Adults who have lost a hand below the elbow need a powered artificial right hand, worked by their arm muscles, for holding, carrying and pinching. A public health service buys it by tender for its limb centres. It must fit the wrist coupling already on patients' sockets, and a centre's technician must be able to repair it with hand tools.

The wearer must change between fist, key pinch, tripod pinch and pointing without the other hand. A grip must hold with the power off. A knock on the back of an open finger must not break it, and the thumb must yield when pushed sideways by hand. Rain and hand-washing splashes are normal; immersion isn't.

This is a premium product: function and low mass come before price. The maker is a small precision workshop with a few bench fitters. The volume can't repay hardened moulding tools.

| Item | Target or limit |
|---|---|
| Yearly volume | 120 |
| Mass | 380 g |
| Socket face to longest fingertip | 190 mm at most |
| Palm width without thumb | 82 mm at most |
| Load lifted in grip | 1.5 kg |
| Press at tip | finger 5 N, thumb 12 N |
| Unpowered hold at each tip, against opening | 50 N |
| Full closing | fingers 1.2 s, thumb 1.8 s |
| Press on a thumb-sized spot of the palm | 100 N |
| Wrist | turned by hand, holds 1.2 N m |
| Finger exchange | 30 min, no soldering |
| Supply from socket | 7.4 V (8.4 V at most), 22 W peak |
| Coupling | 35 mm quick-disconnect ball ring with 20 teeth, ending 16 mm behind the socket face; 50 mm face; six-ring coaxial plug, 7 mm |

# The design

## What 50 N at a fingertip means

The unpowered hold sizes the hand, not the grip. I make the longest finger 32 mm from knuckle to middle joint and 39 mm from there to the tip. The two joints move together, so a load at the tip works on the knuckle through more than 71 mm. With the finger straight, the worst position, the effective lever is about 120 mm: 50 N × 0.12 m = 6 N m. A 5 N press needs only 0.6 N m.

The thumb tip lies 73 mm from its flexion axis: 50 N × 0.073 m = 3.7 N m.

## Where six motors go

| Choice | Taken | Rejected, and why |
|---|---|---|
| Finger motors | in the palm, one behind each knuckle | in the fingers: gearhead, motor and encoder are 33 mm long, and the longest proximal segment is 32 mm |
| Last stage | worm and toothed sector | screw and crank: a 6 mm crank swinging 90° has a 4.2 mm lever at its ends, so 6 N m puts 1,400 N on the screw; the sector's constant 6.25 mm gives 960 N |
| Middle joint | one rigid link | cord: it carries the same force, only pulls, and stretches |
| Thumb rotation | motor | set by hand: saves an 11 g motor, but every change from key to tripod pinch needs the other hand |

The fingers stand 18.3 mm apart. Their 10 mm motors and 10.4 mm housings fit side by side in a palm 74 mm wide.

## One worm set, used six times

Each worm is single-start, module 0.5, 6 mm pitch diameter, against wheel teeth cut as 25 to the circle. With a 36:1 gearhead a finger has 900:1. Friction leaves about a third of the motor's work at the joint.

| Axis | Needed | Available at peak |
|---|---|---|
| Finger | 0.6 N m | 0.09 × 25 × 0.32 = 0.72 N m |
| Thumb flexion | 12 N × 0.073 m = 0.88 N m | 0.14 × 25 × 0.33 = 1.15 N m |
| Thumb rotation | mainly its own weight | 0.05 × 25 × 0.32 = 0.4 N m |

The lead angle is 4.8°. At friction 0.08 the mesh alone holds up to 4.9°, so the margin also relies on friction in bearings and gearhead. That has to be tested with worn-in, greased drives.

The tip load's thrust must not reach the gearhead. A bronze cup takes it at the motor end, and a flanged bush takes thrust the other way. Shims behind the cup set 0.04 to 0.09 mm of end play. The teeth are hobbed without backlash, then lapped against a worm, which spreads the contact over hollowed flanks.

## A finger that gives when knocked

The sector only pushes the finger closed, through a 3 mm pin lying in an open cradle. Two torsion springs hold the pin there: 2 × 11.8 N mm/rad × 0.785 rad = 18.5 N mm. A knock from behind lifts the pin out of the cradle and the finger folds. The price is that springs alone open the finger, so a stiff outer glove could hold it shut.

A crossed link, 1.5 mm thick and 2.4 mm wide, bends the middle joint by 93 to 97° as the knuckle turns 90°. In a closed fist, its worst place, 50 N on the pad 33.8 mm ahead of the middle joint puts 50 × 33.8 / 2.96 = 570 N on it; the longest link buckles at 1,450 N.

## A thumb that swings, bends and slips

The thumb rotates through 74° about a line along the palm, and flexes through 75° about an axis 11 mm from that line. Its flexion motor fits inside the thumb, held by its nose in an aluminium sleeve that carries the cover, so pinch forces bypass the motor.

A self-locking rotation drive can't yield when the thumb is pushed aside. Its wheel is therefore squeezed between two steel cones with 20° flanks: 2 × 0.08 × 460 N × 4.7 mm / sin 20° = 1 N m. An outstretched thumb slips at about 12 N at the tip. A magnet on the spindle reports the true angle after a slip.

## Wrist and covers

The wrist plug carries the given ball ring and contact socket. Four ball plungers click into 20 detents, 18° apart. Without friction they hold 4 × 12 N × 1.64 × 13.2 mm = 1.0 N m, where 1.64 is the slope of the detent's edge; friction should raise that to about 1.6 N m.

The palm cover's roof is 2.5 mm of nylon, propped by two 5 mm posts on the chassis. Silicone over palm, thumb and fingertips gives grip. O-rings seal the wrist, and foam seals the knuckle housings. The finger joints stay open; water that enters a finger's gearbox meets stainless steel, bronze and aluminium, and drains out at the back. Behind the worm, only grease keeps it from the gearmotor's plain steel shaft; if splashes get that far, the retainer needs a shaft seal.

## Pieces at 120 hands a year

| Pieces | Material | Process and what it asks |
|---|---|---|
| Housings, frames, forks, chassis, thumb base and carrier | aluminium 7075-T6 | milled; inside corners keep a cutter radius |
| Wrist plug and plate; collar | aluminium 7075-T6; 6061-T6 | turned, then milled |
| Worms | stainless 420 | turned, hardened, ground |
| Sectors, swing wheel | phosphor bronze | hobbed, lapped |
| Bushes, thrust cups | phosphor bronze | turned |
| Spindle, pressure cone, retainers | stainless 303 | turned |
| Links; gearbox caps | stainless 420; 304 | laser cut; caps also bent |
| Covers and cores | PA12 | powder printed, no tools |
| Skins | silicone | cast cold round the printed pieces |
| Gaskets | closed-cell foam | cut flat |
| Thumb sleeve | aluminium 7075-T6 | turned |
| Fold springs | stainless 301 flat wire | coiled |

Gearmotors, pins, disc springs, plungers, ball ring, contact socket, connectors and screws are bought.

## Wiring that crosses a moving thumb

The main board lies under the back cover. Each motor has one six-core harness with a keyed plug. The thumb's harness crosses the flexion axis on the carrier's outer ear, enters the hollow front of the spindle, and leaves along the rotation axis. Rotation therefore twists a slack loop and doesn't pull on it.

The five larger motors can draw 0.7 A each and the rotation motor 0.4 A, 3.9 A in all. The controller caps their sum at 3 A. Four closing fingers need 2.8 A. With a full pack that is 3 A × 8.4 V = 25 W, so the controller must also read the pack's voltage and cap the whole hand at 22 W, which isn't in the model yet. That would leave 22 W / 8.4 V = 2.6 A, and four fingers pressing together would still get 0.72 × 2.6 / 2.8 = 0.67 N m each, above the 0.6 N m needed.

## Building and mending

Each finger is built as a module: sector and springs into the housing, bushes, frame and pins, link, worm, cup, shims, retainer and motor, then cover and fingertip. The thumb unit goes on the chassis first, then the finger modules. Palm cover, thumb cover, wrist, board and back cover follow.

To change a finger, the technician sets the thumb upright, takes off the palm cover and the back cover, undoes one M3 screw, pulls one plug and slides the module forward. The tip load pulls that screw with 50 × 97 / 10.8 = 450 N. Motor and retainer are bonded, and are replaced together. The thumb's harness is potted in the spindle, so the thumb is changed as a whole unit: with both covers and the main board off, two M2 screws are undone, and a cable tie and a bead of sealant cut. Hand tools should do, but a technician has yet to try it.

## Check against the brief

| Target | Verdict |
|---|---|
| 120 a year | no hardened moulding tools; bench time to be tested, as 720 drives a year are lapped and shimmed by hand |
| 380 g | missed: about 425 g estimated; bronze wheels, steel parts and the palm skin cost it. 45 g must come off: how much the chassis and the wrist pieces can lose and still bear their loads has to be worked out, at the price of more milling, and any rest is a question to the buyer |
| Length 190 mm | met: 171 mm, fingers straight |
| Palm width 82 mm | met: 74 mm |
| Lift 1.5 kg | to be tested: 16 N from the thumb needs friction of about 0.5 |
| Press 5 N and 12 N | to be tested: 6 N at the longest finger when straight and 16 N at the thumb, at peak torque and with the friction assumed |
| Hold 50 N | not shown: drive pins reach an estimated 1,070 MPa against 1,400 MPa yield, but the sectors' teeth are too weak. Two share the load 80% of the time, and their flank pressure grows from 630 MPa at 0.72 N m to 630 × √(6 / 0.72) = 1,820 MPa in a finger, and from 800 MPa at 1.15 N m to 800 × √(3.7 / 1.15) = 1,430 MPa in the thumb. Bronze that yields at 450 MPa begins to dent at about 1.8 × 450 = 810 MPa. One finger tooth alone would also stay slightly bent. Tooth size, width or material must change before the test |
| Closing 1.2 s and 1.8 s | 1.0 s and 1.5 s at the gearmotors' rated speeds; to be tested in grip |
| Palm 100 N | to be tested: estimated 25 MPa in nylon that bears 42 MPa |
| Wrist 1.2 N m | to be tested: 1.0 N m without friction, an estimated 1.6 N m with it |
| Finger exchange 30 min | to be tested; no soldering |
| 22 W | missed as drawn: 25 W with a full pack; the controller needs a cap on the whole hand's power, and four fingers closing together would then get 2.6 A, a little less than their 2.8 A |
| Coupling | met in the given sizes: 35 mm ring, 50 mm face, six contacts; fit to be tested on a socket |
| Four grips | to be tested on objects; motors set every grip, but how muscle signals choose one has to be worked out in the controller's software |
| Knock, thumb pushed aside | fold and clutch provided; to be tested |
| Splashes | to be tested; not for immersion |
| Price | not costed |

Sideways, the thumb holds only what its clutch allows. The 50 N applies to flexion.

I haven't yet put the weight saving, the power cap and stronger sector teeth into the model that follows. That holds up its release.

design.py (build123d, millimetres) builds the pieces and their assembly, and ends with product, the parts list, where each made piece names the folder of its shop programs. Part 1 of 3:

FILE: design.py
"""Myoelectric right hand, palm up: x toward the thumb, y from the collar's face to the fingertips, z out of the palm."""

from bisect import bisect
from functools import cache
from itertools import accumulate
from math import acos, atan, atan2, cos, degrees, dist, hypot, pi, radians, sin, tan

from build123d import *


WRIST_HEIGHT = 25.5
RUN = 0.03  # play of a pin in a reamed bore
PRESS, BUSH_PRESS = 0.01, 0.02  # interference of a pin and of a bush; retaining compound secures them and seals their bare holes
PRINT_PLAY = 0.3  # of metal in a printed hole or slot
LEAD_IN, DRILL_PAST = 0.3, 0.7
M2_CLEAR, M2_HEAD = 2.4, 4.2
M25_CLEAR, M25_HEAD = 2.9, 4.8
M3_CLEAR = 3.4
DOWEL_D, DOWEL_SLIP = 2 + PRESS, 2.07  # oversize dowels, tight in a hole reamed to 2, and the reamed hole that they slip in

# Worm set, the same in all six drives: the wheel turns about x, the worm lies along y below it
MODULE, TEETH, PRESSURE_ANGLE, BACKLASH = 0.5, 25, 20, 0.1
WORM_PITCH_D, WHEEL_W, TOOTH_GAIN = 6, 5, 0.2  # the bronze teeth are thicker by the gain, and the steel thread thinner
WORM_LEAD = pi * MODULE
WORM_D, WORM_ROOT_D = WORM_PITCH_D + 2 * MODULE, WORM_PITCH_D - 2.5 * MODULE
WORM_ROOT_GAP = WORM_LEAD / 2 + TOOTH_GAIN - 2.5 * MODULE * tan(radians(PRESSURE_ANGLE))
PITCH_R, WHEEL_R, WHEEL_ROOT_R = (MODULE * (TEETH + more) / 2 for more in (0, 2, -2.5))
CENTRES = PITCH_R + WORM_PITCH_D / 2
LEAD_ANGLE = degrees(atan(MODULE / WORM_PITCH_D))  # 4.8 degrees: locks itself, so no brake
# The wheels are hard-drawn CuSn8 (yield 450 MPa) in clear, waterproof PTFE grease. They are hobbed without backlash and get it by lapping against a worm,
# which hollows each flank to 1.8 mm of line contact. Two teeth carry 80% of the time, with 430 MPa at a finger's rated torque, 630 at its peak and 800 at the thumb's.
TIP_LOAD = 50
WORM_HALF, WORM_COLLAR_D, WORM_STEP_D, JOURNAL_D, JOURNAL_END = 3.1, 4.6, 3.7, 4, -4.1
FRONT_SEAT, CHAMBER_D, REAR_BORE_D, REAR_BORE_END, BARREL_THREAD_END, RETAINER_FACE = 3.9, 7.9, 8, -4, -7.4, -7.7
SHIM, WORM_PLAY = (8, 4, 0.5), 0.07  # DIN 988: outside, bore, thickness; each drive is gauged and gets a pack of 0.3 to 0.7, in steps of 0.05, for 0.04 to 0.09 of end play
CUP_L, CUP_FLOOR, CUP_PLAY = 2.7, 0.9, 0.02  # the worm's end presses the floor with 35 MPa at the thumb's peak; a flanged bush takes the thrust the other way
CUP_BACK = RETAINER_FACE + SHIM[2]
WORM_END = CUP_BACK + CUP_FLOOR + WORM_PLAY
RETAINER_D, NOSE_D, FINE_PITCH = 8.5, 5.5, 0.5
RETAINER_ROOT_D, RETAINER_PILOT, RETAINER_FLANGE_D, RETAINER_FLATS, FLANGE_ROOM_D = 7.8, (8.7, 0.9), 10.2, 9, 10.5  # the pilot's diameter and length
HOUSING_BACK, MOTOR_FACE = -12, -13.2
RETAINER_RELIEF = (HOUSING_BACK + RETAINER_PILOT[1], HOUSING_BACK + RETAINER_PILOT[1] + 0.8)
PILOT_BORE_END = RETAINER_RELIEF[0] + 0.3
# Each gearhead's nose and pilot are bonded in with high-strength retaining compound: at 5 MPa they hold 1 N m, seven times the largest reaction.
MOTOR_D, MOTOR_PILOT, PILOT_PLAY, NOSE_L = 10, (6, 1), 0.02, 5
SHAFT_D, SHAFT_FLAT, SHAFT_L, D_BORE_L, D_MOUTH = 2, 0.75, 10, 3.5, 2.6
D_BORE = (SHAFT_D + 0.1, SHAFT_FLAT + 0.05)  # its play takes up what both pilots may be off centre
D_CUTTER = 1  # the end mill that cuts the D bore runs out past both ends of the flat
FINGER_MOTOR, THUMB_MOTOR, SWING_MOTOR = (11, 19, 3), (13, 17, 3), (11, 13, 3)  # gearhead, can, encoder

# Knuckle housing: its round nose is the bright piece at each finger root
HOUSING_W, DRUM_R, NOTCH_W, NOTCH_END, NOTCH_FLOOR = 10.4, 7, 1.7, -3.4, 3.6
BARREL_BOTTOM = -CENTRES - HOUSING_W / 2
BARREL_CHAMFER, CHIN = 2.6, (3, -11.8)
TUNNEL_W, THUMB_TUNNEL_W, TUNNEL_R, LEDGE_Z = 7.9, 7, 1.3, 2.2  # the sector's heel homes on the ledge
TUNNEL_STEPS = [(1.3, -6.4, 5.6, TUNNEL_W), (NOTCH_END, -6.4, 4.6, TUNNEL_W), (-5.4, -6.4, LEDGE_Z, TUNNEL_W), (-7, -4.6, LEDGE_Z, WHEEL_W + 1)]  # end, floor, roof, width
LEG_ROOM_END, LEG_ROOM_Z, LEG_ROOM_W, LEG_ROOM_R = 0.6, (2.5, TUNNEL_STEPS[0][2]), 1.7, 0.8  # in both upper corners, for the fold springs' legs when the finger is closed
DRAIN_D, DRAIN_Y, WEEP_Y = 1.5, 1.4, -6  # a finger's worm chamber drains into the back cover's pocket, and that to the outside
CAP_T, CAP_W, CAP_LEG, CAP_CORNER_R, CAP_WRAP, CAP_LIP = 0.3, 10.2, 11.6, 2, 164, 1  # the bright band round the nose shuts the gearbox
CAP_SLOT = (2, -0.5, 119)  # for the link: its width, its start on the leg and the angle at which it ends
TAIL_END, TAIL_TOP, TAIL_UNDER, THUMB_TAIL_END = -26, 0.2, -3.9, -15.5
TAIL_SCREW = (0, -15.2)  # one M3 in the finger's plane, 11 mm ahead of the tail's end: the tip load pulls 450 N on it
CUTTER_R = 1.5  # inside corners that a mill leaves
PIN_D, DRIVE_PIN_D, PIN_L = 2.5, 3, 13  # the tip load bends the drive pin with 780 to 1070 MPa; it yields at 1400
DRIVE_R, DRIVE_ANGLE, ARC_SLOT_W, FINGER_RANGE = 4.7, 320, 3.3, 90
PIVOT_BUSH, SPINDLE_BUSH = (PIN_D, 4.1, 1.5, 5.1, 0.5), (4, 5.6, 2.6, 7, 0.6)  # bore, outside, length, flange, its thickness
BUSH_SINK, BUSH_SINK_D = 0.4, 5.3
KNUCKLE_BUSH_L, BUSH_PROUD = 2, 0.1  # a knuckle's bushes are plain, so the housing keeps its whole wall between their seat and the drive pin's slot
WORM_SHOULDER, WORM_TIP = FRONT_SEAT - PIVOT_BUSH[4], FRONT_SEAT + PIVOT_BUSH[2]
SECTOR_HUB_D, SECTOR_HUB_W, SECTOR_CORE_R, SECTOR_WEB, SECTOR_RIM_R = 4.6, 6.4, 2.8, 1.6, 3.9
SECTOR_TAIL, SECTOR_NOSE = (360 / TEETH * gap for gap in (11.6, 21.4))  # ten teeth
PRONG_R, PRONG_END, CRADLE_R, THUMB_PIN_HOLE = 5.6, 352, 1.6, 3.1  # the drive pin lies in a round cradle, which it presses with 510 MPa under the tip load
# Fold springs, flat wire wound on edge: 11.8 N mm/rad each. The pair holds a finger open with 18 N mm, four times what its weight asks.
SPRING_WIRE, SPRING_R, SPRING_PITCH, SPRING_TURNS, SPRING_BEND, SPRING_LEG, SPRING_PRELOAD = (0.6, 0.4), 2.85, 0.41, 6, 0.9, 1.4, 45
SPRING_START = (SECTOR_WEB + SPRING_WIRE[1]) / 2 + 0.03

# Fingers
FINGER_PITCH, LITTLE_X, KNUCKLE_Z = 18.3, -27, 1
SHORT, MEDIUM, LONG = (25, 29), (29.5, 36), (32, 39)  # knuckle to middle joint, middle joint to tip
FINGERS = {  # size, knuckle's y, fan, flexion as drawn
    "little": (SHORT, 98, 8.5, 8), "ring": (MEDIUM, 99, 5, 7), "middle": (LONG, 100, 0.5, 10), "index": (MEDIUM, 101.5, -4.5, 11)}
LINK_BASE_R, LINK_BASE_ANGLE, LINK_TIP_R, LINK_TIP_ANGLE = 5, 100, 4.5, 218  # crossed four-bar
LINK_T, LINK_W, LINK_EYE_R, LINK_BORE = 1.5, 2.4, 1.9, 2.1
FRAME_WALL, FRAME_HUB_R, FRAME_NECK, FRAME_JOGGLE = 1.1, 2.7, 3, (8.5, 14.5)
CREST_Z, CREST_Y, CREST_R, NECK_START = 4.5, (6, 10, 20), 6, 11.5  # the cheeks are deepest and thickest at the joggle, where the tip load twists them
SHIELD_R, SHIELD_ANGLE = 6.9, 203  # each cheek is a disc that covers the drive pin's slot, 0.2 off the housing
BRIDGE_Y, BRIDGE_Z = (9.5, 15), (-4.4, -2.6)
FORK_W, FORK_SLOT, FORK_R, FORK_EYE_R, FORK_NECK, TANG_H, TANG_END = 5.6, 1.7, 4.6, 2.1, 3.4, 4.6, 16
TIP_BASE, TIP_PIN_Y, SKIN_START, SKIN_T, TIP_DOME = 6.2, 9, 11.5, 1.2, 5.2  # tang and pin are bedded in epoxy, which fills their play in the printed core
SKIN_ANCHOR = (2.4, TANG_END + 3.6)  # diameter and place of the hole through which the silicone locks to the core
TIP_SECTION = (6.1, 6, 2.7)  # half width, half depth, fullness
ROOT_HALF, HOOD_TOP, HOOD_EDGE, ROOT_EAR_R, MIDDLE_EAR_R = 7.7, 8.8, 0.6, 6.8, 5.8
COVER_GAP, ROOT_HEEL, CHANNEL_Z = 0.25, 9.8, (-5.6, 4.8)
SLOT_FLOOR, CLEFT_W, CLEFT_Y = -5.3, 4, 0.5

# Thumb: it swings about a line along y, and flexes about an axis THUMB_OFFSET from that line
SWING_X, SWING_Z, THUMB_Y, THUMB_OFFSET = 17, 10, 48, 11
SWING_POSE, SWING_RANGE = 55, (14, 88)  # above the plane of the palm
THUMB_RANGE, THUMB_POSE, THUMB_MOTOR_TILT = 75, 50, 34
DOME_R, DOME_HALF, DOME_HEM, THUMB_WALL, THUMB_SKIN_T = 16.4, 12.2, -5.2, 1, 1
THUMB_ROWS = [  # outward, forward, tilt of the section, half depth, half width
    (2.4, -4.6, 24, 13.2, 12.8), (6.6, 0.6, 35, 13.8, 12.7), (12.4, 5.6, 44, 13.1, 11.9), (19.6, 10.4, 46, 11.8, 10.7), (26, 17.2, 36, 10.5, 9.5),
    (30.3, 27, 20, 8.7, 8.1), (32.9, 37, 13, 7.4, 7.4), (34, 46, 12, 6.5, 7.1), (35.6, 53, 16, 5.2, 6.1), (37.4, 58.5, 20, 3.8, 4.6)]
THUMB_TIP = 3.8
THUMB_ANCHOR = (54, 36)  # forward, outward: the silicone locks through the core here
SLEEVE_D, SLEEVE_BORE, SLEEVE_END, TOMMY_HOLE = 11.2, 10.3, -38, (2, -29)  # carries the thumb's cover clear of the motor
THUMB_MOTOR_END, LEAD_POCKET = MOTOR_FACE - sum(THUMB_MOTOR), (7, 3.6, 3.2)  # diameter, offset and depth of the room in which the leads turn
SLEEVE_ROOM_D, BULKHEAD_Y, HARNESS_ANGLE, BAND_Y = SLEEVE_D + 0.4, (SLEEVE_END, SLEEVE_END + 5), 330, (-24, -20)
SHUT_OFF = 0.35  # bare land of a core, on which the mould closes
SHROUD_WING, SHROUD_TONGUE = 2.2, 1.8  # walls of the free sides and of the screwed tongues
SHROUD_SCREW, CORE_SCREW = (-5.6, -2.6), (-13.3, -1.7)  # in the thumb housing's side
CARRIER_HALF, CARRIER_BAR, CARRIER_BLOCK, CARRIER_FILLET, CARRIER_PIN_Y = 7.4, 3.4, (-2.4, 4), 2, -14
SWING_WORM_Y, BASE_FACE, BASE_BOSS_R, WHEEL_ROOM_D, WHEEL_ROOM_END = 24, 30, 8.4, 14.4, 27.3
BASE_BACK = SWING_WORM_Y - HOUSING_W / 2
POST_Y, POST_R, RAIL_X, RAIL_TOP, RAIL_STEP = (56.8, 60.8), 4, (9, 15), 1.6, (50, 4)  # the carrier's block stops on the step's edge when the thumb lies aside
STOP_RIB = (11, 41, 6.8)  # its side, start and top: the block stops on it in full opposition
BASE_SCREWS, BASE_DOWELS = [(13, 37), (SWING_X, 58.8)], [(13, 43), (13, 52)]
# Slip clutch, sized for the worm's grease: two steel cones in the bronze wheel. At friction 0.08, 460 N give 1 N m; the discs' 630 N still give it at 0.06.
CLUTCH_D, CONE_ANGLE, CONE_L, CONE_SEAT_L, PRESSURE_T, SPINDLE_COLLAR_T, SPINDLE_FLAT, SPINDLE_END = 10, 20, 1.6, 1.9, 1, 0.5, 1.5, 15.6
DISC_SPRING, DISCS_NESTED = (8, 4.2, 0.4, 0.5), 3  # DIN 2093 A8: outside, inside, thickness, height as fitted; the nut sets the greased clutch to slip at 1 N m
END_PLAY = 0.1
# The thumb's harness crosses the flexion axis on the carrier's outer ear, and leaves along the swing axis through the spindle's front journal
EAR_ROOM = (0.5, 2.7)  # between the thumb's core and the carrier's inner and outer ear
WINDOW_ANGLE, HARNESS_Y, HARNESS_LEAN, HARNESS_ASIDE = 23, 5.5, 32, 0.2  # from the carrier's outer side; ahead of the flexion axis; its lean toward that axis; off the bore's centre
SPINDLE_BORE, WINDOW_W, WINDOW_Y, CARRIER_NOTCH = 2.4, 2, (5, 9), (1, -0.4)  # the notch opens the carrier over the spindle's window, from that x and z on
GUIDE_FRONT, GUIDE_FLANGE, GUIDE_HOLE, GUIDE_THREAD_L = 7.8, 1, (1.8, 0.6), 3.5
GUIDE_OUTLINE = [(4, -0.3), (8.4, -0.3), (10.3, 3.4, 2), (10.3, 5.2), (7.4, 5.2), (6, 4.1), (4, 4.1)]  # x and z on the carrier
TROUGH_FLOOR, TROUGH_FRONT = [(3, 0.2), (8.1, 2.3, 5.5), (9.5, 6)], [(6.6, -1), (6.6, 3, 4), (5.1, 6)]  # in x and z, and in y and z

# Palm
PALM_ROWS = [  # y, x from and to, z from and to, z of the widest line, fullness: little-finger side, thumb side, back
    (11.7, -25.2, 25.4, -25.3, 25.3, 0, 2, 2, 2), (19, -25.6, 29.8, -24.6, 25, 1, 2.1, 2.6, 2.4), (31, -29, 35.6, -23.5, 25.4, 2, 2.1, 4.6, 3),
    (46, -32.5, 37.4, -22.6, 22.6, 1, 2.2, 3.8, 3.5), (62, -34.7, 38, -21.6, 17, -2, 2.6, 3, 3.8), (78, -35.7, 37.7, -19.4, 14.2, -3, 3, 3, 4),
    (90, -35.8, 37.4, -17.4, 12.4, -4, 3.2, 3.2, 4), (99, -35.6, 36.8, -16.4, 5, -5.5, 4, 4, 4), (104.5, -35.2, 36.2, -15.8, -0.6, -7.5, 4, 4, 4),
    (108.6, -33.8, 34.8, -13.6, -4.4, -8.5, 4, 4, 4)]
KNUCKLE_SKEW, SKEW_FROM = 0.064, 50  # the knuckle row advances toward the index finger
BACK_WALL, PALM_WALL, PALM_SKIN_T, SEAM_Z = 1.5, 1.8, 0.8, -0.9  # the palm's wall includes its skin
PALM_ROOF, ROOF_START = 3.3, 6.2  # the palm's wall, with its skin, above that height; only the skirt beside chassis and swing motor is thin
SEAL_LIP, SEAL_SQUEEZE = 0.8, 0.2  # the skin turns in under the palm cover's rim, and is the seam's gasket
PALM_ANCHORS = [(x, y) for x in (-16, -4) for y in (20, 50, 78)] + [(12, 20), (10, 78), (26, 80)]
WELL_LEDGE, WELL_EDGE_Y = (31.5, 1.2), (29, 80)  # edge and thickness of the back cover's lap under the well's floor, and its ends
GASKET_T, GASKET_FITTED, GASKET_Y = 1.5, 1.05, -HOOD_TOP - 0.5  # closed-cell EPDM round each knuckle housing and along the well's floor, which the covers squeeze by 30%
PALM_RIM = (46.4, 13.4)  # bore and end of the rim inside the covers' wrist edge
RECESS_X, RECESS_Y, RECESS_CENTRES, RECESS_FLARE_R = (3.5, 45), (29, 69), (14, 24), 14  # upright walls that clear the thumb's whole sweep
RIM_BLEND = (8, 5)  # width and depth over which the palm rolls into the well in front of the thumb
ARCH_R, ARCH_END, HOOD_R = 5.4, 39, (9.6, 16)  # way for the spindle, and the cone that shuts off the swing drive
HOOD_FACE, BEAD_W = BASE_FACE + PRINT_PLAY + THUMB_WALL, 1.2  # the skin lines the arch with a bead
DUCT_MOUTH, DUCT_L, DUCT_DROP = POST_Y[1] - SEAL_SQUEEZE, 11, 6  # covers the thumb's harness from the post to the well's front wall
COVER_SCREWS, COVER_BOSS_D, COVER_SEAT_Z = [(-23, 38), (28.5, 27.3), (-15.9, 82.5), (18.2, 84.5)], 5.8, -4.8

# Chassis and boards
CHASSIS_TOP, FLOOR_TOP, FLOOR_UNDER, HEEL_TOP, HEEL_UNDER = 3.2, -0.9, -2.9, -4.8, -8.8
HEEL_END, FLOOR_START, KNUCKLE_BAR_Y, FLANGE_END, FLANGE_X, DAM_X = 33.5, BASE_FACE + 0.3, 70.4, 18, (10.5, 21), (0, 2.2)
PALM_POSTS, PALM_POST_D = [(sum(DAM_X) / 2, y) for y in (33, 62)], 5  # the palm cover's roof stands on the chassis's middle rib
CHASSIS_SCREWS, CHASSIS_DOWELS = [(x, z) for x in (-18, 18) for z in (-5.5, 0.5)], [(-13.2, -2.5), (13.2, -2.5)]
CHASSIS_SCREW_SEAT, CHASSIS_THREAD_END, CHASSIS_DOWEL_END = 8.6, 15.4, 13.5
CHASSIS_WINDOWS = [(-12.5, -0.5, 34.5, 45), (-26, -0.5, 48.5, 68), (-11.5, 4.5, 21.5, 28)]  # x and y from and to; the thumb's plug passes the first
STANDOFFS, STANDOFF_L = [(-15.6, 27.5), (20, 27.5), (-17, 44), (21, 44)], 5
BOARD_T, BOARD_Y = 1, (19, 62)
BOARD_UNDER = HEEL_UNDER - STANDOFF_L - BOARD_T
BOARD_OUTLINE = [(-14.5, BOARD_Y[0]), (18.5, BOARD_Y[0]), (24, 29), (25, 40), (25, BOARD_Y[1]), (-21, BOARD_Y[1]), (-21, 43), (-19.5, 41), (-19.5, 29)]
MOTOR_SOCKET, SENSOR_SOCKET, WRIST_SOCKET = (8, 4.3, 2.9), (5, 4.3, 2.9), (12.8, 6.1, 2)  # width, depth, height
FINGER_SOCKETS_X, WRIST_SOCKET_X, THUMB_SOCKET_X, SENSOR_SOCKET_X, SWING_SOCKET_AT, PLUG_L = (-13, -3, 7, 17), 0, 13, -11, (-20.4, 50.6), 2  # all on the face toward the back cover
SOCKET_Y = (BOARD_Y[0] + 0.6, BOARD_Y[1] - 0.6)
SENSOR_SCREWS, SENSOR_OUTLINE = [(3, 14.5), (10.5, 17)], [(0, 11.5), (12, 11.5), (12, 5), (20.8, 5), (20.8, 9.4), (18.6, 13.3), (15.4, 16.9), (11, 20), (0, 20)]
SENSOR_PADS = [(x, 13.1) for x in (6.7, 8.4, 10.1)]
HARNESS_D, CORE_D, LEAD_D, BEND_R = 1.8, 0.6, 1.2, 5.6  # a motor's harness of two AWG 28 and four AWG 32 PTFE cores, its thickest core, a supply or sensor lead
TIE_X, TIE_Y, TIE_W, TIE_T = -8.1, (CHASSIS_WINDOWS[0][3], CHASSIS_WINDOWS[1][2]), 2.5, 1  # round the web between two windows

# Wrist: quick-disconnect ball ring of 35 mm; the collar's face meets the 50 mm lamination ring of hand size 7 3/4
COLLAR_D, COLLAR_FACE_D, COLLAR_END, COLLAR_STEP_D, COLLAR_STEP_Y, COLLAR_MOUTH_D = 51, 50, 11.5, 43, -2, 38.6
RING_D, RING_Y, RING_BORE, RING_TRACK, RING_BALLS, RING_TEETH, TEETH_END = 35, (-16, -11), 21, (24.4, 32), 12, 20, -8.4
PLUG_D, PLUG_NECK_D, PLUG_SHOULDER_D, PLUG_FACE, PLUG_STEP, PLUG_END = 36, 32.6, 23, -9.9, -7.4, 4
PILOT_D, PILOT_END, PLUG_BORE, CONTACT_D, CONTACT_Y, WRIST_PITCH = 20, 8, 17, 16, (-15.6, -9.6), 1
CONTACT_WIRES, CONTACT_WIRE_D, CONTACT_WIRE_L = [(3.3, CONTACT_Y[0] + 2.6 + 2.2 * k) for k in range(6)], 0.6, 6  # each lies across the side of the bore and wipes one ring
CONTACT_FLANGE, CONTACT_THREAD_END = (17.6, -14.6), -8  # the flange's diameter and seat
CONTACT_KEY, RING_KEY = (1.5, 6.2, 2), (1.5, 1)  # for pin spanners: diameter, radius and depth of two holes; width and depth of two slots
# Thread lock holds ball ring and contact socket; on these, on the plungers and under the screws' heads it also seals the holes inside the O-ring.
PLATE_D, PLATE_Y, PLUG_SCREW_R, PLUG_SCREW_SEAT = 46, (6, 10), 13.2, -2.4
O_RING, O_RING_Y, O_GROOVE_W, COLLAR_BORE = (34, 1.5), 2, 2, 36.4
COVER_RING, COVER_RING_SEAT = (46, 1.5), 10.5  # O-ring between the collar and both covers
COLLAR_POCKET, PLATE_WINDOW = (39.2, 1.6), (8, 16.5, (110, 252, 288))  # they save weight
PLUNGER_D, PLUNGER_L, PLUNGER_BALL, PLUNGER_STROKE = 4, 9, 2.5, 0.8  # the four hold about 1.6 N m

LOW = (Align.CENTER, Align.CENTER, Align.MIN)
HIGH = (Align.CENTER, Align.CENTER, Align.MAX)


def polar(r, angle, about=(0, 0)):
    return about[0] + r * cos(radians(angle)), about[1] + r * sin(radians(angle))


def across(y):
    """The plane square to the hand's length at y; a sketch on it reads (x, z), and its normal points to the wrist."""
    return Plane.XZ.offset(-y)


def outline(points, radius=0):
    """A polygon face, its corners rounded by radius; a point's third number is its own radius."""
    with BuildSketch(mode=Mode.PRIVATE) as sketch:
        area = sum(a[0] * b[1] - a[1] * b[0] for a, b in zip(points, [*points[1:], points[0]]))
        Polygon(*[p[:2] for p in points[::1 if area > 0 else -1]], align=None)
        for p in points:
            if r := p[2] if len(p) > 2 else radius:
                fillet(sketch.vertices().sort_by_distance((p[0], p[1], 0))[0], r)
    return sketch.sketch.face()


def oblong(u0, u1, v0, v1, radius=0):
    return outline([(u0, v0), (u1, v0), (u1, v1), (u0, v1)], radius)


def block(x0, x1, y0, y1, z0, z1):
    return Solid.make_box(x1 - x0, y1 - y0, z1 - z0, Plane((x0, y0, z0)))


def rod_y(d, y0, y1, x=0, z=0):
    return Solid.make_cylinder(d / 2, y1 - y0, Plane((x, y0, z), z_dir=(0, 1, 0)))


def rod_x(d, x0, x1, y=0, z=0):
    return Solid.make_cylinder(d / 2, x1 - x0, Plane((x0, y, z), z_dir=(1, 0, 0)))


def rod_z(d, z0, z1, x=0, y=0):
    return Solid.make_cylinder(d / 2, z1 - z0, Plane((x, y, z0)))


def turned(profile):
    """A solid of revolution about z from (diameter, z) points."""
    return Solid.revolve(Plane.XZ * outline([(d / 2, z) for d, z in profile]), 360, Axis.Z)


def section(y, x0, x1, z0, z1, mid, n_left, n_right, n_back, skew=0, count=8):
    """A closed curve across y, widest at height mid; fullness 2 is an ellipse, 6 nearly square."""
    points = []
    for quarter, (n, high) in enumerate(((n_back, mid - z0), (n_right, z1 - mid), (n_left, z1 - mid), (n_back, mid - z0))):
        fine = []
        for k in range(91):
            c, s = polar(1, 90 * (quarter - 1) + k)
            r = (abs(c) ** n + abs(s) ** n) ** (-1 / n)
            x = (x0 + x1) / 2 + (x1 - x0) / 2 * r * c
            fine.append(Vector(x, y + skew * x, mid + high * r * s))
        run = [0, *accumulate((b - a).length for a, b in zip(fine, fine[1:]))]
        for k in range(count):
            i = bisect(run, at := run[-1] * k / count) - 1
            points.append(fine[i] + (fine[i + 1] - fine[i]) * ((at - run[i]) / (run[i + 1] - run[i])))
    return Wire([Edge.make_spline(points, periodic=True, parameters=list(range(len(points) + 1)))])


def even(rows, count, place):
    """Rows at even steps along the skin, on curves through the given ones that never overshoot: a loft through uneven sections bulges."""
    steps = [dist(place(a), place(b)) for a, b in zip(rows, rows[1:])]
    rates = [[(v - u) / step for u, v in zip(a, b)] for a, b, step in zip(rows, rows[1:], steps)]
    slopes = [rates[0], *([2 * p * q / (p + q) if p * q > 0 else 0 for p, q in zip(a, b)] for a, b in zip(rates, rates[1:])), rates[-1]]
    run, spaced = [0, *accumulate(steps)], []
    for i in range(count):
        k = min(bisect(run, s := run[-1] * i / (count - 1)), len(steps)) - 1
        t, h = (s - run[k]) / steps[k], steps[k]
        spaced.append([(1 + 2 * t) * (1 - t) ** 2 * a + t * (1 - t) ** 2 * h * p + t * t * (3 - 2 * t) * b + t * t * (t - 1) * h * q
                       for a, b, p, q in zip(rows[k], rows[k + 1], slopes[k], slopes[k + 1])])
    return spaced


LINK_BASE = polar(LINK_BASE_R, LINK_BASE_ANGLE)
LINK_TIP = polar(LINK_TIP_R, LINK_TIP_ANGLE)
DRIVE_PIN = polar(DRIVE_R, DRIVE_ANGLE)


def link_length(size):
    return dist(LINK_BASE, (size[0] + LINK_TIP[0], LINK_TIP[1]))


def four_bar(size, flexion):
    """The middle joint's angle and the link's slope at that knuckle angle."""
    joint = polar(size[0], flexion)
    span = dist(joint, LINK_BASE)
    back = degrees(atan2(LINK_BASE[1] - joint[1], LINK_BASE[0] - joint[0])) % 360
    pin_angle = back + degrees(acos((span ** 2 + LINK_TIP_R ** 2 - link_length(size) ** 2) / (2 * span * LINK_TIP_R)))
    pin = polar(LINK_TIP_R, pin_angle, joint)
    return pin_angle - LINK_TIP_ANGLE - flexion, degrees(atan2(pin[1] - LINK_BASE[1], pin[0] - LINK_BASE[0]))


# Frames of the links, measured from the middle of the collar's face
KNUCKLES = [Pos(LITTLE_X + k * FINGER_PITCH, y, KNUCKLE_Z) * Rot(0, 0, fan) for k, (_, y, fan, _) in enumerate(FINGERS.values())]
CLEFTS = [tuple((a.position + b.position) / 2)[:2] for a, b in zip(KNUCKLES, KNUCKLES[1:])]
SWING_DRIVE = Pos(SWING_X, SWING_WORM_Y, SWING_Z) * Rot(0, 0, -90)
THUMB_DRIVE = Rot(0, 0, 180) * Rot(0, 180, 0) * Rot(THUMB_MOTOR_TILT, 0, 0)  # in the thumb's frame: the worm lies at its back
CARRIER_DRIVE_PIN = tuple((Pos(0, 0, THUMB_OFFSET) * THUMB_DRIVE * Pos(0, *polar(DRIVE_R, DRIVE_ANGLE + THUMB_POSE))).position)[1:]
SLEEVE_LEAD, CORES_LEAD = (polar((SLEEVE_D + d) / 2, HARNESS_ANGLE, (0, -CENTRES)) for d in (HARNESS_D, CORE_D))
PLUG_SCREWS = [polar(PLUG_SCREW_R, 45 + 90 * k) for k in range(4)]
PLATE_WINDOWS = [polar(PLATE_WINDOW[1], angle) for angle in PLATE_WINDOW[2]]
PLUNGERS = [polar(PLUG_SCREW_R, 90 * k) for k in range(4)]


# ---------------------------------------------------------------- skin

def palm_body(wall=0):
    """The palm's outside, or with a wall the room in it."""
    wires = []
    for k, (y, x0, x1, z0, z1, *rest) in enumerate(even(PALM_ROWS, 20, lambda row: (row[0], row[4]))):
        skew = KNUCKLE_SKEW * sin(pi / 2 * min(max((y - SKEW_FROM) / 40, 0), 1)) ** 2
        wires.append(section(y - (wall / 3 if k == 0 else 0), x0 + wall, x1 - wall, z0 + wall, z1 - wall, *rest, skew))
    return Solid.make_loft(wires)


def round_top(r):
    """An upright outline, in (x, z), whose top is round about the thumb's spindle."""
    return outline([(SWING_X - r, HEEL_TOP), (SWING_X + r, HEEL_TOP), (SWING_X + r, SWING_Z + r, r - 0.2), (SWING_X - r, SWING_Z + r, r - 0.2)])


def harness_duct(inset=0):
    """Begins as the post's outline, and falls toward the fingers to pass under the well's rim"""
    return Solid.extrude(across(DUCT_MOUTH) * round_top(POST_R - inset), (0, DUCT_L, -DUCT_DROP))


def thumb_recess(grow=0):
    """The oval well in which the thumb's root swings; its front wall rounds off into the side of the hand."""
    near_x, far_x = RECESS_CENTRES
    near, far = THUMB_Y - RECESS_Y[0] + grow, RECESS_Y[1] - THUMB_Y + grow
    left, flare, flare_y = RECESS_X[0] - grow, RECESS_FLARE_R - grow, RECESS_Y[1] + RECESS_FLARE_R
    with BuildPart(mode=Mode.PRIVATE) as well:
        with BuildSketch(Plane.XY.offset(FLOOR_UNDER)):
            with BuildLine():
                CenterArc((far_x, flare_y), flare, 270, 90)
                EllipticalCenterArc((far_x, THUMB_Y), far_x - left, far, start_angle=90, arc_size=90)
                EllipticalCenterArc((near_x, THUMB_Y), near_x - left, near, start_angle=180, arc_size=90)
                Polyline((near_x, THUMB_Y - near), (RECESS_X[1], THUMB_Y - near), (RECESS_X[1], flare_y), (far_x + flare, flare_y))
            make_face()
        extrude(amount=40)
        crown, foot = HOOD_FACE - grow, RECESS_Y[0] - 0.1 - grow
        add(Pos(SWING_X, 0, SWING_Z) * Rot(-90, 0, 0) * Rot(0, 0, 90) * turned([(0, foot), (2 * HOOD_R[1], foot), (2 * HOOD_R[0], crown), (0, crown)]), mode=Mode.SUBTRACT)
        add(block(SWING_X, RECESS_X[1], foot, crown, -5, CHASSIS_TOP + THUMB_WALL - grow), mode=Mode.SUBTRACT)  # sill over the chassis's screw pad
    return well.part


@cache
def rim_blend(inset):
    """What is taken off the well's rim: most in front of the thumb, fading toward the side of the hand and toward the wrist."""
    (near_x, far_x), (width, depth), palm, sections = RECESS_CENTRES, RIM_BLEND, palm_body(inset), []
    rim = Wire([Edge.make_ellipse(x - RECESS_X[0], abs(y - THUMB_Y), Plane((x, THUMB_Y, 0)), *arc) for x, y, arc in ((far_x, RECESS_Y[1], (90, 180)), (near_x, RECESS_Y[0], (180, 235)))]
               + [Edge.make_circle(RECESS_FLARE_R, Plane((far_x, RECESS_Y[1] + RECESS_FLARE_R, 0)), 270, 295)])

    def on_palm(point, above):
        return max((hit for hit, _ in palm.find_intersection_points(Axis(point, (0, 0, 1)))), key=lambda hit: hit.Z) + (0, 0, above)

    for k in range(13):
        edge, out = rim @ (k / 12), (rim % (k / 12)).cross(Vector(0, 0, 1))
        out *= 1 if out.dot(edge - (SWING_X, THUMB_Y, 0)) > 0 else -1
        drop = (depth + inset / 2) * (1 - (k / 6 - 1) ** 2)
        curve = [on_palm(edge + out * (share * width - 0.4), 0.1 - drop * (1 - share) ** 3) for share in (0, 0.2, 0.5, 1)]
        sections.append(Wire([Edge.make_spline(curve, parameters=[0, 0.3, 0.6, 1]), *Wire.make_polygon([curve[0], *(p + (0, 0, 2 * depth) for p in curve[::3]), curve[-1]], close=False).edges()]))
    return Solid.make_loft(sections)


def housing_section(grow=0):
    """The knuckle housing's outline where it passes the covers."""
    side, top, bottom, corner = HOUSING_W / 2 + grow, TAIL_TOP + grow, BARREL_BOTTOM - grow, BARREL_CHAMFER + grow * (2 - 2 ** 0.5)
    half = [(side - corner, bottom), (side, bottom + corner), (side, top)]
    return outline(half + [(-x, z) for x, z in half[::-1]], grow)


def finger_slots():
    """Room for each finger's root and its housing; the outer two are open sideways."""
    half, slots = ROOT_HALF + 0.4, []
    for k, knuckle in enumerate(KNUCKLES):
        x0, x1 = -half - 5 * (k == 0), half + 5 * (k == len(KNUCKLES) - 1)
        with BuildPart(mode=Mode.PRIVATE) as slot:
            with BuildSketch(Plane.YZ.offset(x0)):
                add(outline([(-HOOD_TOP - 0.5, SLOT_FLOOR, 2), (20, SLOT_FLOOR), (20, 25), (-HOOD_TOP - 0.5, 25)]))
                Circle(ROOT_EAR_R + 0.4)
            extrude(amount=x1 - x0)
        with BuildPart(mode=Mode.PRIVATE) as barrel:
            side, bottom, front = HOUSING_W / 2 + 0.3, BARREL_BOTTOM - 0.3, DRUM_R + CAP_T + 0.3
            with BuildSketch(Plane.YZ):
                add(outline([(-16, TAIL_TOP + 0.2), (-16, bottom), (CHIN[0] + 0.2, bottom), (front, CHIN[1] - 0.2), (front, TAIL_TOP + 0.2)]))
            extrude(amount=side, both=True)
            with BuildSketch(across(front + 1)):
                add(barrel_chamfers(side, bottom))
            extrude(amount=30, mode=Mode.SUBTRACT)
            with BuildSketch(across(GASKET_Y + 0.2)):  # the gasket's seat
                add(housing_section(GASKET_FITTED))
            extrude(amount=GASKET_T + 0.4)
        slots += [knuckle * slot.part, knuckle * barrel.part]
    for x, y in CLEFTS:
        slots.append(Solid.extrude(Pos(x, y, -25) * outline([(-CLEFT_W / 2, CLEFT_Y, 1.8), (CLEFT_W / 2, CLEFT_Y, 1.8), (CLEFT_W / 2, 7.6, 3), (6, 11), (-6, 11), (-CLEFT_W / 2, 7.6, 3)]), (0, 0, 50)))
    return slots


def knuckle_line(y, right, left):
    """Plan points at y in each finger's frame, from x = right beside the index to x = left beside the little finger."""
    def at_x(x, a, b):
        return x, a[1] + (b[1] - a[1]) * (x - a[0]) / (b[0] - a[0])

    points = [tuple((knuckle * Pos(side * ROOT_HALF, y, 0)).position)[:2] for knuckle in KNUCKLES[::-1] for side in (1, -1)]
    return [at_x(right, *points[:2]), *points[1:-1], at_x(left, *points[-2:])]


def palm_room(wall, kept):
    """The room in a cover, up to the knuckles, without the wrist's rim and the other solids that are kept."""
    line = knuckle_line(-HOOD_TOP - 1.8, 50, -50)
    with BuildPart(mode=Mode.PRIVATE) as room:
        add(palm_body(wall))
        with BuildSketch():
            add(outline([*line, (-50, 130), (50, 130)]))
        extrude(amount=40, both=True, mode=Mode.SUBTRACT)
        for solid in (rod_y(70, 0, PALM_RIM[1]) - rod_y(PALM_RIM[0], 0, PALM_RIM[1]), *kept):
            add(solid, mode=Mode.SUBTRACT)
    return room.part


def arch(grow, bottom):
    """The way through the well's rear wall for the thumb's spindle and rail."""
    left, right, crown, rail, knee = SWING_X - ARCH_R - grow, SWING_X + ARCH_R + grow, SWING_Z + ARCH_R + grow, RAIL_X[0] - PRINT_PLAY - grow, RAIL_STEP[1] + PRINT_PLAY + 0.4 * grow
    return outline([(rail, bottom), (right, bottom), (right, crown, 5 + grow), (left, crown, 5 + grow), (left, knee + left - rail), (rail, knee)])


def arch_bead():
    """The skin's bead round the arch, which presses on the thumb base"""
    bead = across(HOOD_FACE) * (arch(BEAD_W, SEAM_Z - SEAL_SQUEEZE) - arch(0, -5)).face()
    return Solid.extrude(bead, (0, BASE_FACE - SEAL_SQUEEZE - HOOD_FACE, 0))


@cache
def palm_hollows():
    """Inside the palm cover: its room, the duct, the relief over the thumb base's boss, and the arch over the thumb's spindle"""
    roof = block(-50, 50, PALM_RIM[1], 130, ROOF_START, 40) - palm_body(PALM_ROOF)
    posts = [rod_z(d, CHASSIS_TOP, 40, *at) for d, places in ((COVER_BOSS_D, COVER_SCREWS), (PALM_POST_D, PALM_POSTS)) for at in places]
    return [palm_room(PALM_WALL, [roof, thumb_recess(THUMB_WALL), rim_blend(PALM_WALL), *posts]), harness_duct(THUMB_WALL),
            Solid.extrude(across(SWING_WORM_Y) * round_top(BASE_BOSS_R + PRINT_PLAY), (0, BASE_BACK - PRINT_PLAY - SWING_WORM_Y, 0)),
            Solid.extrude(across(ARCH_END) * arch(0, -5), (0, BASE_FACE - 2.5 - ARCH_END, 0))]


def palm_side(inset, bottom):
    """The palm above bottom, still solid, with the fingers' slots and the thumb's well."""
    with BuildPart(mode=Mode.PRIVATE) as side:
        add(palm_body(inset))
        add(block(-50, 50, PALM_ROWS[0][0], 130, bottom, 40), mode=Mode.INTERSECT)
        for solid in (*finger_slots(), thumb_recess() - harness_duct(), rim_blend(inset)):
            add(solid, mode=Mode.SUBTRACT)
    return side.part


def palm_anchors():
    """Where the skin locks through the cover, runs down the clefts to its lip, and ends the duct in a bead that presses on the post"""
    return [*[rod_z(SKIN_ANCHOR[0], CHASSIS_TOP, 40, *at) for at in PALM_ANCHORS], *[block(x - CLEFT_W, x + CLEFT_W, y + CLEFT_Y - SKIN_T, y + 10, -5, 40) for x, y in CLEFTS],
            block(SWING_X - POST_R - 1, SWING_X + POST_R + 1, POST_Y[0], POST_Y[1] + BEAD_W, -5, SWING_Z + POST_R + 0.5)]


def make_palm_cover():
    with BuildPart() as cover:
        add(palm_side(PALM_SKIN_T, SEAM_Z + SEAL_LIP))
        for solid in (*palm_hollows(), *palm_anchors(), arch_bead()):
            add(solid, mode=Mode.SUBTRACT)
        for x, y in COVER_SCREWS:
            add(rod_z(3, CHASSIS_TOP, CHASSIS_TOP + 5, x, y), mode=Mode.SUBTRACT)  # for heat-set inserts
    return cover.part


def make_palm_skin():
    with BuildPart() as skin:
        add(palm_side(0, SEAM_Z - SEAL_SQUEEZE))
        with BuildPart(mode=Mode.SUBTRACT):
            add(palm_body(PALM_SKIN_T))
            split(bisect_by=Plane.XY.offset(SEAM_Z + SEAL_LIP), keep=Keep.TOP)
            add(rim_blend(PALM_SKIN_T), mode=Mode.SUBTRACT)
            add(palm_anchors(), mode=Mode.SUBTRACT)
        for solid in palm_hollows():
            add(solid, mode=Mode.SUBTRACT)
        add(arch_bead())
    return skin.part


def make_back_cover():
    ledge = block(WELL_LEDGE[0], 45, *WELL_EDGE_Y, FLOOR_UNDER - WELL_LEDGE[1], FLOOR_UNDER)
    with BuildPart() as cover:
        add(palm_body())
        for solid in (palm_room(BACK_WALL, [ledge, *[rod_z(COVER_BOSS_D, -40, FLOOR_UNDER, *at) for at in COVER_SCREWS]]), *finger_slots()):
            add(solid, mode=Mode.SUBTRACT)
        split(bisect_by=Plane.XY.offset(SEAM_Z), keep=Keep.BOTTOM)
        for x, y in COVER_SCREWS:
            add(rod_z(M2_CLEAR, COVER_SEAT_Z, 0, x, y), mode=Mode.SUBTRACT)
            add(rod_z(M2_HEAD, -40, COVER_SEAT_Z, x, y), mode=Mode.SUBTRACT)
        add([knuckle * rod_z(DRAIN_D, -40, BARREL_BOTTOM, 0, WEEP_Y) for knuckle in KNUCKLES], mode=Mode.SUBTRACT)
    return cover.part


def frame_plan(size, grow=0):
    """The frame's outside, seen from the palm."""
    wide, narrow = PIN_L / 2 + grow, FRAME_NECK + FRAME_WALL + grow
    side = [(wide, -10), (wide, FRAME_JOGGLE[0], 2), (narrow, FRAME_JOGGLE[1] + 1, 6), (narrow, size[0] + 10)]
    return outline(side + [(-x, *rest) for x, *rest in side[::-1]])


def frame_crest(grow=0):
    """The cheeks' edge on the palm side, from the neck back over the joggle."""
    return [(y, z + grow, CREST_R) for y, z in zip(CREST_Y[::-1], (FRAME_HUB_R, CREST_Z, CREST_Z))]


def make_finger_cover(size):
    length = size[0]
    rows = [(-8, ROOT_HALF, -11, HOOD_TOP, 7), (0, ROOT_HALF, -11, HOOD_TOP, 6.5), (8, ROOT_HALF, -10.8, 8.1, 4.6), (length / 2 + 3, 6.9, -8.8, 6.9, 3.1),
            (length - 1, 6.3, -6.8, 6, 3), (length + 7, 6.2, -6.2, 6, 3)]  # y, half width, back, palm side, fullness
    window = FORK_W / 2 + COVER_GAP + 0.1
    with BuildPart() as cover:
        add(Solid.make_loft([section(y, -half, half, z0, z1, -0.5, n, n, n) for y, half, z0, z1, n in rows]))
        with BuildSketch(Plane.YZ):  # round ears at both joints, and a hood over the knuckle
            add(outline([(HOOD_EDGE, 12), (HOOD_EDGE, -3.8), (ROOT_HEEL, -3.8, 1), (ROOT_HEEL, -14), (length - 3, -14), (length + 1, -4), (length, 4), (length - 5, 12)]))
            Circle(ROOT_EAR_R)
            with Locations((length, 0)):
                Circle(MIDDLE_EAR_R)
        extrude(amount=10, both=True, mode=Mode.INTERSECT)
        add(rod_x(2 * (DRUM_R + CAP_T + PRINT_PLAY), -HOUSING_W / 2 - 0.3, HOUSING_W / 2 + 0.3), mode=Mode.SUBTRACT)
        with BuildPart(mode=Mode.SUBTRACT):  # the frame slides in from the root
            with BuildSketch(Plane.YZ):
                top, low = FRAME_HUB_R + 0.1, CHANNEL_Z[0] - 0.1
                add(outline([(-10, CREST_Z + 0.1), (-10, low - 3), (9, low - 3), (9, low), (BRIDGE_Y[1], BRIDGE_Z[0] - 0.15), (length - 5, -top), (length + 9, -top), (length + 9, top), *frame_crest(0.1)]))
            extrude(amount=10, both=True)
            extrude(frame_plan(size, PRINT_PLAY / 2), amount=12, both=True, mode=Mode.INTERSECT)
        with BuildSketch(Plane.YZ):  # the link's channel and the fork's window
            floor, roof = CHANNEL_Z
            add(outline([(0, floor), (length - 6.4, floor), (length - 6.4, -12), (length + 9, -12), (length + 9, 12), (length - roof, 12), (length - roof, roof), (0, roof)]))
        extrude(amount=window, both=True, mode=Mode.SUBTRACT)
        extrude(oblong(-2.1, 2.1, length - 8.5, length, 1), amount=12, mode=Mode.SUBTRACT)
        add(rod_x(PIN_D + PRINT_PLAY, -10, 10, length), mode=Mode.SUBTRACT)
        add(rod_x(DOWEL_D + 0.7, -10, 0, *polar(LINK_TIP_R, LINK_TIP_ANGLE + 11, (length, 0))), mode=Mode.SUBTRACT)  # way in for the link's pin
    return cover.part


def fingertip_body(size, start, inset=0):
    """The distal segment from y = start on; its last two fifths bend 15 degrees toward the palm."""
    half, depth, n = TIP_SECTION
    straight, bend, dome_r = size[1] - TIP_DOME, 0.6 * size[1], TIP_DOME - inset
    wires = []
    for k in range(18):
        run = start + (straight - start + dome_r * radians(84)) * k / 17
        turn = max(run - straight, 0) / dome_r
        y = min(run, straight) + dome_r * sin(turn)
        t = (y - SKIN_START) / (straight - SKIN_START)
        rise = tan(radians(15)) * (y - SKIN_START + hypot(y - bend, 3) - hypot(SKIN_START - bend, 3)) / 2
        x, z = (half - 0.7 * t - inset) * cos(turn), (depth - t - inset) * cos(turn)
        wires.append(section(y, -x, x, rise - z, rise + z, rise, *[n - 0.5 * t] * 3, count=5))
    return Solid.make_loft(wires)


def fingertip_base():
    half, depth, n = TIP_SECTION
    return Solid.extrude(Face(section(SKIN_START, -half, half, -depth, depth, 0, n, n, n, count=5)), (0, 2 - SKIN_START, 0))

def make_fingertip_core(size):
    side, flank = (FORK_W + PRINT_PLAY) / 2, TANG_H / 2 + 0.1
    with BuildPart() as core:
        add(fingertip_base())
        with BuildSketch(Plane.YZ):  # clears the proximal cover's ears, and its palm side in a fist
            Circle(TIP_BASE)
            add(outline([(0, -8), (3.6, -8), (4.4, -4), (TIP_BASE - 0.1, 0), (TIP_BASE + 1.8, 8), (0, 8)]))
        extrude(amount=10, both=True, mode=Mode.SUBTRACT)
        add(fingertip_body(size, SKIN_START - 0.7, SKIN_T))
        add(block(-side, side, 0, TANG_END + PRINT_PLAY, -flank, flank), mode=Mode.SUBTRACT)
        add(block(-side, side, 0, TIP_PIN_Y + 1, -FORK_NECK - PRINT_PLAY / 2, FORK_NECK + PRINT_PLAY / 2), mode=Mode.SUBTRACT)
        add(rod_x(DOWEL_D + PRINT_PLAY, -10, 10, TIP_PIN_Y), mode=Mode.SUBTRACT)
        add(rod_x(SKIN_ANCHOR[0], -10, 10, SKIN_ANCHOR[1]), mode=Mode.SUBTRACT)
    return core.part


def make_fingertip_skin(size):
    with BuildPart() as skin:
        add(fingertip_body(size, SKIN_START))
        add(fingertip_body(size, SKIN_START - 0.7, SKIN_T), mode=Mode.SUBTRACT)
        add(rod_x(SKIN_ANCHOR[0], SKIN_T - TIP_SECTION[0], TIP_SECTION[0] - SKIN_T, SKIN_ANCHOR[1]))
    return skin.part


def thumb_plane(outward, forward, tilt):
    return Plane((0, forward, outward), x_dir=(1, 0, 0), z_dir=(0, *polar(1, tilt)))


THUMB_MOUTH = thumb_plane(*THUMB_ROWS[0][:3])


def thumb_body(inset=0, past=0, rings=26):
    """The thumb about its flexion axis: x across, y forward, z outward. It starts past mm behind its mouth; fewer rings end it early."""
    outward, forward, tilt, depth, half = THUMB_ROWS[-1]
    rows = [(*row[:3], row[3] - inset, row[4] - inset) for row in THUMB_ROWS]
    for turn in map(radians, (22, 44, 64, 83)):
        y, z = polar((THUMB_TIP - inset) * sin(turn), tilt, (forward, outward))
        rows.append((z, y, tilt, (depth - inset - 0.5 * sin(turn)) * cos(turn), (half - inset - 0.5 * sin(turn)) * cos(turn)))
    wires = []
    for k, (*place, depth, half) in enumerate(even(rows, 26, lambda row: (row[0], row[1], row[4]))[:rings]):
        plane = thumb_plane(*place).offset(-past * (k == 0))
        points = [plane.from_local_coords((half * sin(pi * i / 8), depth * cos(pi * i / 8))) for i in range(16)]
        wires.append(Wire([Edge.make_spline(points, periodic=True, parameters=list(range(17)))]))
    return Solid.make_loft(wires)


def thumb_trims(grow=0):
    """What is cut from the thumb's skin and core alike: room for the post in full flexion, for the carrier's ears and the harness, and for the screw's head."""
    return [Rot(THUMB_RANGE - THUMB_POSE, 0, 0) * block(-20, 20, -20, 25, -30, POST_R + 0.6 + grow - THUMB_OFFSET),
            rod_x(2 * (DRUM_R + 1.2 + grow), -CARRIER_HALF - EAR_ROOM[0] - grow, CARRIER_HALF + EAR_ROOM[1] + grow), THUMB_DRIVE * rod_x(M2_HEAD + 2 * grow, HOUSING_W / 2 + 2, 20, *CORE_SCREW)]


def thumb_bore(mouth=HOUSING_BACK):
    """The core's seat on the sleeve, and the motor's room beyond it."""
    seat, free, end = SLEEVE_D + PRINT_PLAY, MOTOR_D + 1, THUMB_MOTOR_END - 0.5
    return THUMB_DRIVE * Pos(0, 0, -CENTRES) * Rot(-90, 0, 0) * turned([
        (0, mouth), (seat + 0.8, mouth), (seat + 0.8, BAND_Y[1]), (seat, BAND_Y[1]), (seat, SLEEVE_END - 1), (free, SLEEVE_END - 2), (free, end + 0.5), (MOTOR_D, end), (0, end)])


def thumb_blank():
    return thumb_body(THUMB_SKIN_T, past=SHUT_OFF) - rod_x(SKIN_ANCHOR[0], -10, 10, *THUMB_ANCHOR)


def make_thumb_core():
    side, (pocket_d, offset, depth) = HOUSING_W / 2, LEAD_POCKET
    with BuildPart() as core:
        add(thumb_blank())
        with BuildPart(mode=Mode.SUBTRACT):
            add(thumb_body(THUMB_SKIN_T + THUMB_WALL, past=1, rings=17))
            add(THUMB_DRIVE * rod_x(6.4, side, 20, *CORE_SCREW), mode=Mode.SUBTRACT)  # screw boss
            add(THUMB_DRIVE * block(-20, 20, *BULKHEAD_Y, -30, 10), mode=Mode.SUBTRACT)  # bulkhead on the sleeve's end
        add(thumb_bore(), mode=Mode.SUBTRACT)
        add(THUMB_DRIVE * rod_y(pocket_d, THUMB_MOTOR_END - depth, THUMB_MOTOR_END + 2.5, 0, offset - CENTRES), mode=Mode.SUBTRACT)
        add(THUMB_DRIVE * rod_y(4 * CORE_D, SLEEVE_END - 0.5, BULKHEAD_Y[1] + 0.5, *CORES_LEAD), mode=Mode.SUBTRACT)  # notch for the motor's six cores
        add(THUMB_DRIVE * rod_x(M2_CLEAR, 0, 20, *CORE_SCREW), mode=Mode.SUBTRACT)
        for trim in thumb_trims():
            add(trim, mode=Mode.SUBTRACT)
    return core.part


def make_thumb_skin():
    with BuildPart() as skin:
        add(thumb_body())
        add(thumb_blank(), mode=Mode.SUBTRACT)
        for trim in thumb_trims(SHUT_OFF):
            add(trim, mode=Mode.SUBTRACT)
    return skin.part


def dome(inset=0):
    with BuildPart(mode=Mode.PRIVATE) as ball:
        with BuildSketch():
            Ellipse(DOME_HALF - inset, DOME_R - inset)
            split(bisect_by=Plane.XZ, keep=Keep.BOTTOM)
        revolve(axis=Axis.X)
    return ball.part


def make_thumb_shroud():
    side, tongue = HOUSING_W / 2, SHROUD_TONGUE
    bar_top = CARRIER_BAR + 0.6 - THUMB_OFFSET
    with BuildPart() as shroud:
        add(dome())
        add(dome(SHROUD_WING), mode=Mode.SUBTRACT)
        add(dome(THUMB_WALL) & block(-side - tongue / 2, side + tongue / 2, -25, 25, -25, 25), mode=Mode.SUBTRACT)  # thinner where the housing backs it
        split(bisect_by=THUMB_MOUTH.offset(-0.6), keep=Keep.BOTTOM)
        split(bisect_by=Plane.XY.offset(DOME_HEM), keep=Keep.TOP)
        notch = Rot(-THUMB_POSE, 0, 0) * (across(0) * oblong(-CARRIER_BAR - 0.7, CARRIER_BAR + 0.7, -25, bar_top, 1.5))
        extrude(notch, amount=25, both=True, mode=Mode.SUBTRACT)  # the carrier lies here when the thumb is wide open
        add(Rot(-THUMB_POSE, 0, 0) * block(-CARRIER_HALF - 0.5, CARRIER_HALF + 0.5, CARRIER_BLOCK[0] - 0.4, 25, -25, 0), mode=Mode.SUBTRACT)
        with BuildPart():  # two tongues along the housing
            with BuildSketch(*[Plane(THUMB_DRIVE * Plane.YZ.offset(x).location) for x in (side, -side - tongue)]):
                y, z = SHROUD_SCREW
                add(outline([(y - 2.3, z + 2.3, 2.2), (y + 2.3, z + 2.3, 2.2), (y + 2.3, -7.4, 1), (6, -7.4), (6, -15), (1.5, -15), (1.5, -11), (y - 2.3, -10, 2)]))
            extrude(amount=tongue)
            add(dome(THUMB_WALL / 2), mode=Mode.INTERSECT)
            add(Solid.make_box(30, 10, 10, THUMB_MOUTH.offset(-0.4)).translate(THUMB_MOUTH.x_dir * -15 + THUMB_MOUTH.y_dir * -19), mode=Mode.SUBTRACT)
        add(THUMB_DRIVE * rod_x(M2_CLEAR, -side - tongue, side + tongue, *SHROUD_SCREW), mode=Mode.SUBTRACT)
    return shroud.part


# ---------------------------------------------------------------- wrist; its round pieces lie along z, which becomes the hand's y

COLLAR_OUTSIDE = [(COLLAR_STEP_D - 0.6, COLLAR_STEP_Y), (COLLAR_STEP_D, COLLAR_STEP_Y + 0.3), (COLLAR_STEP_D + 0.4, -0.8), (COLLAR_FACE_D, 0), (COLLAR_D, 0.8),
                  (COLLAR_D, COLLAR_END - 0.4), (COLLAR_D - 0.8, COLLAR_END)]
COLLAR_RECESS_D = PLATE_D + 0.4
COVER_RING_D = COVER_RING[0] + 2 * COVER_RING[1]
COLLAR_FRONT = [(COVER_RING_D, COLLAR_END), (COVER_RING_D, COVER_RING_SEAT), (COLLAR_RECESS_D, COVER_RING_SEAT), (COLLAR_RECESS_D, PLATE_Y[0]), (PILOT_D + 0.2, PLATE_Y[0])]
COLLAR_REAR = [(COLLAR_MOUTH_D, COLLAR_STEP_Y), (COLLAR_MOUTH_D, -1), (COLLAR_BORE, 0.9), (COLLAR_BORE, PLUG_END), (PILOT_D + 0.2, PLUG_END)]


def make_wrist_collar():
    with BuildPart() as collar:
        add(turned(COLLAR_OUTSIDE + COLLAR_FRONT + COLLAR_REAR[::-1]))
        add(turned([COLLAR_POCKET, (COLLAR_RECESS_D, COLLAR_POCKET[1]), (COLLAR_RECESS_D, PLATE_Y[0]), (COLLAR_POCKET[0], PLATE_Y[0])]), mode=Mode.SUBTRACT)
        with Locations(*PLUG_SCREWS):
            Hole(M25_CLEAR / 2)
    return collar.part


PLUG_RELIEF = (RING_BORE - 1.4, RING_Y[1] - 1.5, RING_Y[1])  # diameter, from, to
PLUG_REAR = [(RING_BORE - 0.6, RING_Y[0]), (RING_BORE, RING_Y[0] + LEAD_IN), (RING_BORE, RING_Y[1]), (PLUG_SHOULDER_D, RING_Y[1]), (PLUG_SHOULDER_D, PLUG_FACE),
             (PLUG_NECK_D, PLUG_FACE), (PLUG_NECK_D, PLUG_STEP), (PLUG_D - 0.8, PLUG_STEP), (PLUG_D, PLUG_STEP + 0.4)]
PLUG_FRONT = [(PILOT_D - 0.65, PILOT_END), (PILOT_D - 0.05, PILOT_END - LEAD_IN), (PILOT_D - 0.05, PLUG_END), (PLUG_D - 0.6, PLUG_END), (PLUG_D, PLUG_END - LEAD_IN)]


def groove(d, z0, z1):
    return turned([(d, z0), (d + 8, z0), (d + 8, z1), (d, z1)])


def make_wrist_plug():
    with BuildPart() as plug:
        add(turned([*PLUG_REAR, *PLUG_FRONT[::-1], (PLUG_BORE, PILOT_END), (PLUG_BORE, CONTACT_THREAD_END), (CONTACT_D, CONTACT_THREAD_END),
                    (CONTACT_D, CONTACT_FLANGE[1]), (CONTACT_FLANGE[0] + 0.2, CONTACT_FLANGE[1]), (CONTACT_FLANGE[0] + 0.2, RING_Y[0])]))
        add(groove(*PLUG_RELIEF), mode=Mode.SUBTRACT)
        add(groove(O_RING[0], O_RING_Y - O_GROOVE_W / 2, O_RING_Y + O_GROOVE_W / 2), mode=Mode.SUBTRACT)
        for x, y in PLUG_SCREWS:
            add(rod_z(M25_HEAD, RING_Y[1] - 1, PLUG_SCREW_SEAT, x, y), mode=Mode.SUBTRACT)
        with Locations(*PLUG_SCREWS):
            Hole(M25_CLEAR / 2)
        for x, y in PLUNGERS:
            add(rod_z(PLUNGER_D, RING_Y[1] - 1, PLUG_END, x, y), mode=Mode.SUBTRACT)
    return plug.part


def make_wrist_plate():
    with BuildPart() as plate:
        add(rod_y(PLATE_D, *PLATE_Y))
        add(rod_y(PILOT_D, *PLATE_Y), mode=Mode.SUBTRACT)
        chamfer(plate.edges().filter_by(GeomType.CIRCLE).group_by(Axis.Y)[0], LEAD_IN)
        for d, places in ((2.5, PLUG_SCREWS), (M25_CLEAR, CHASSIS_SCREWS), (DOWEL_D - PRESS, CHASSIS_DOWELS), (2, SENSOR_SCREWS), (PLATE_WINDOW[0], PLATE_WINDOWS)):
            add([rod_y(d, *PLATE_Y, x, z) for x, z in places], mode=Mode.SUBTRACT)
        add([rod_y(M25_HEAD, PLATE_Y[0], CHASSIS_SCREW_SEAT, x, z) for x, z in CHASSIS_SCREWS], mode=Mode.SUBTRACT)
    return plate.part
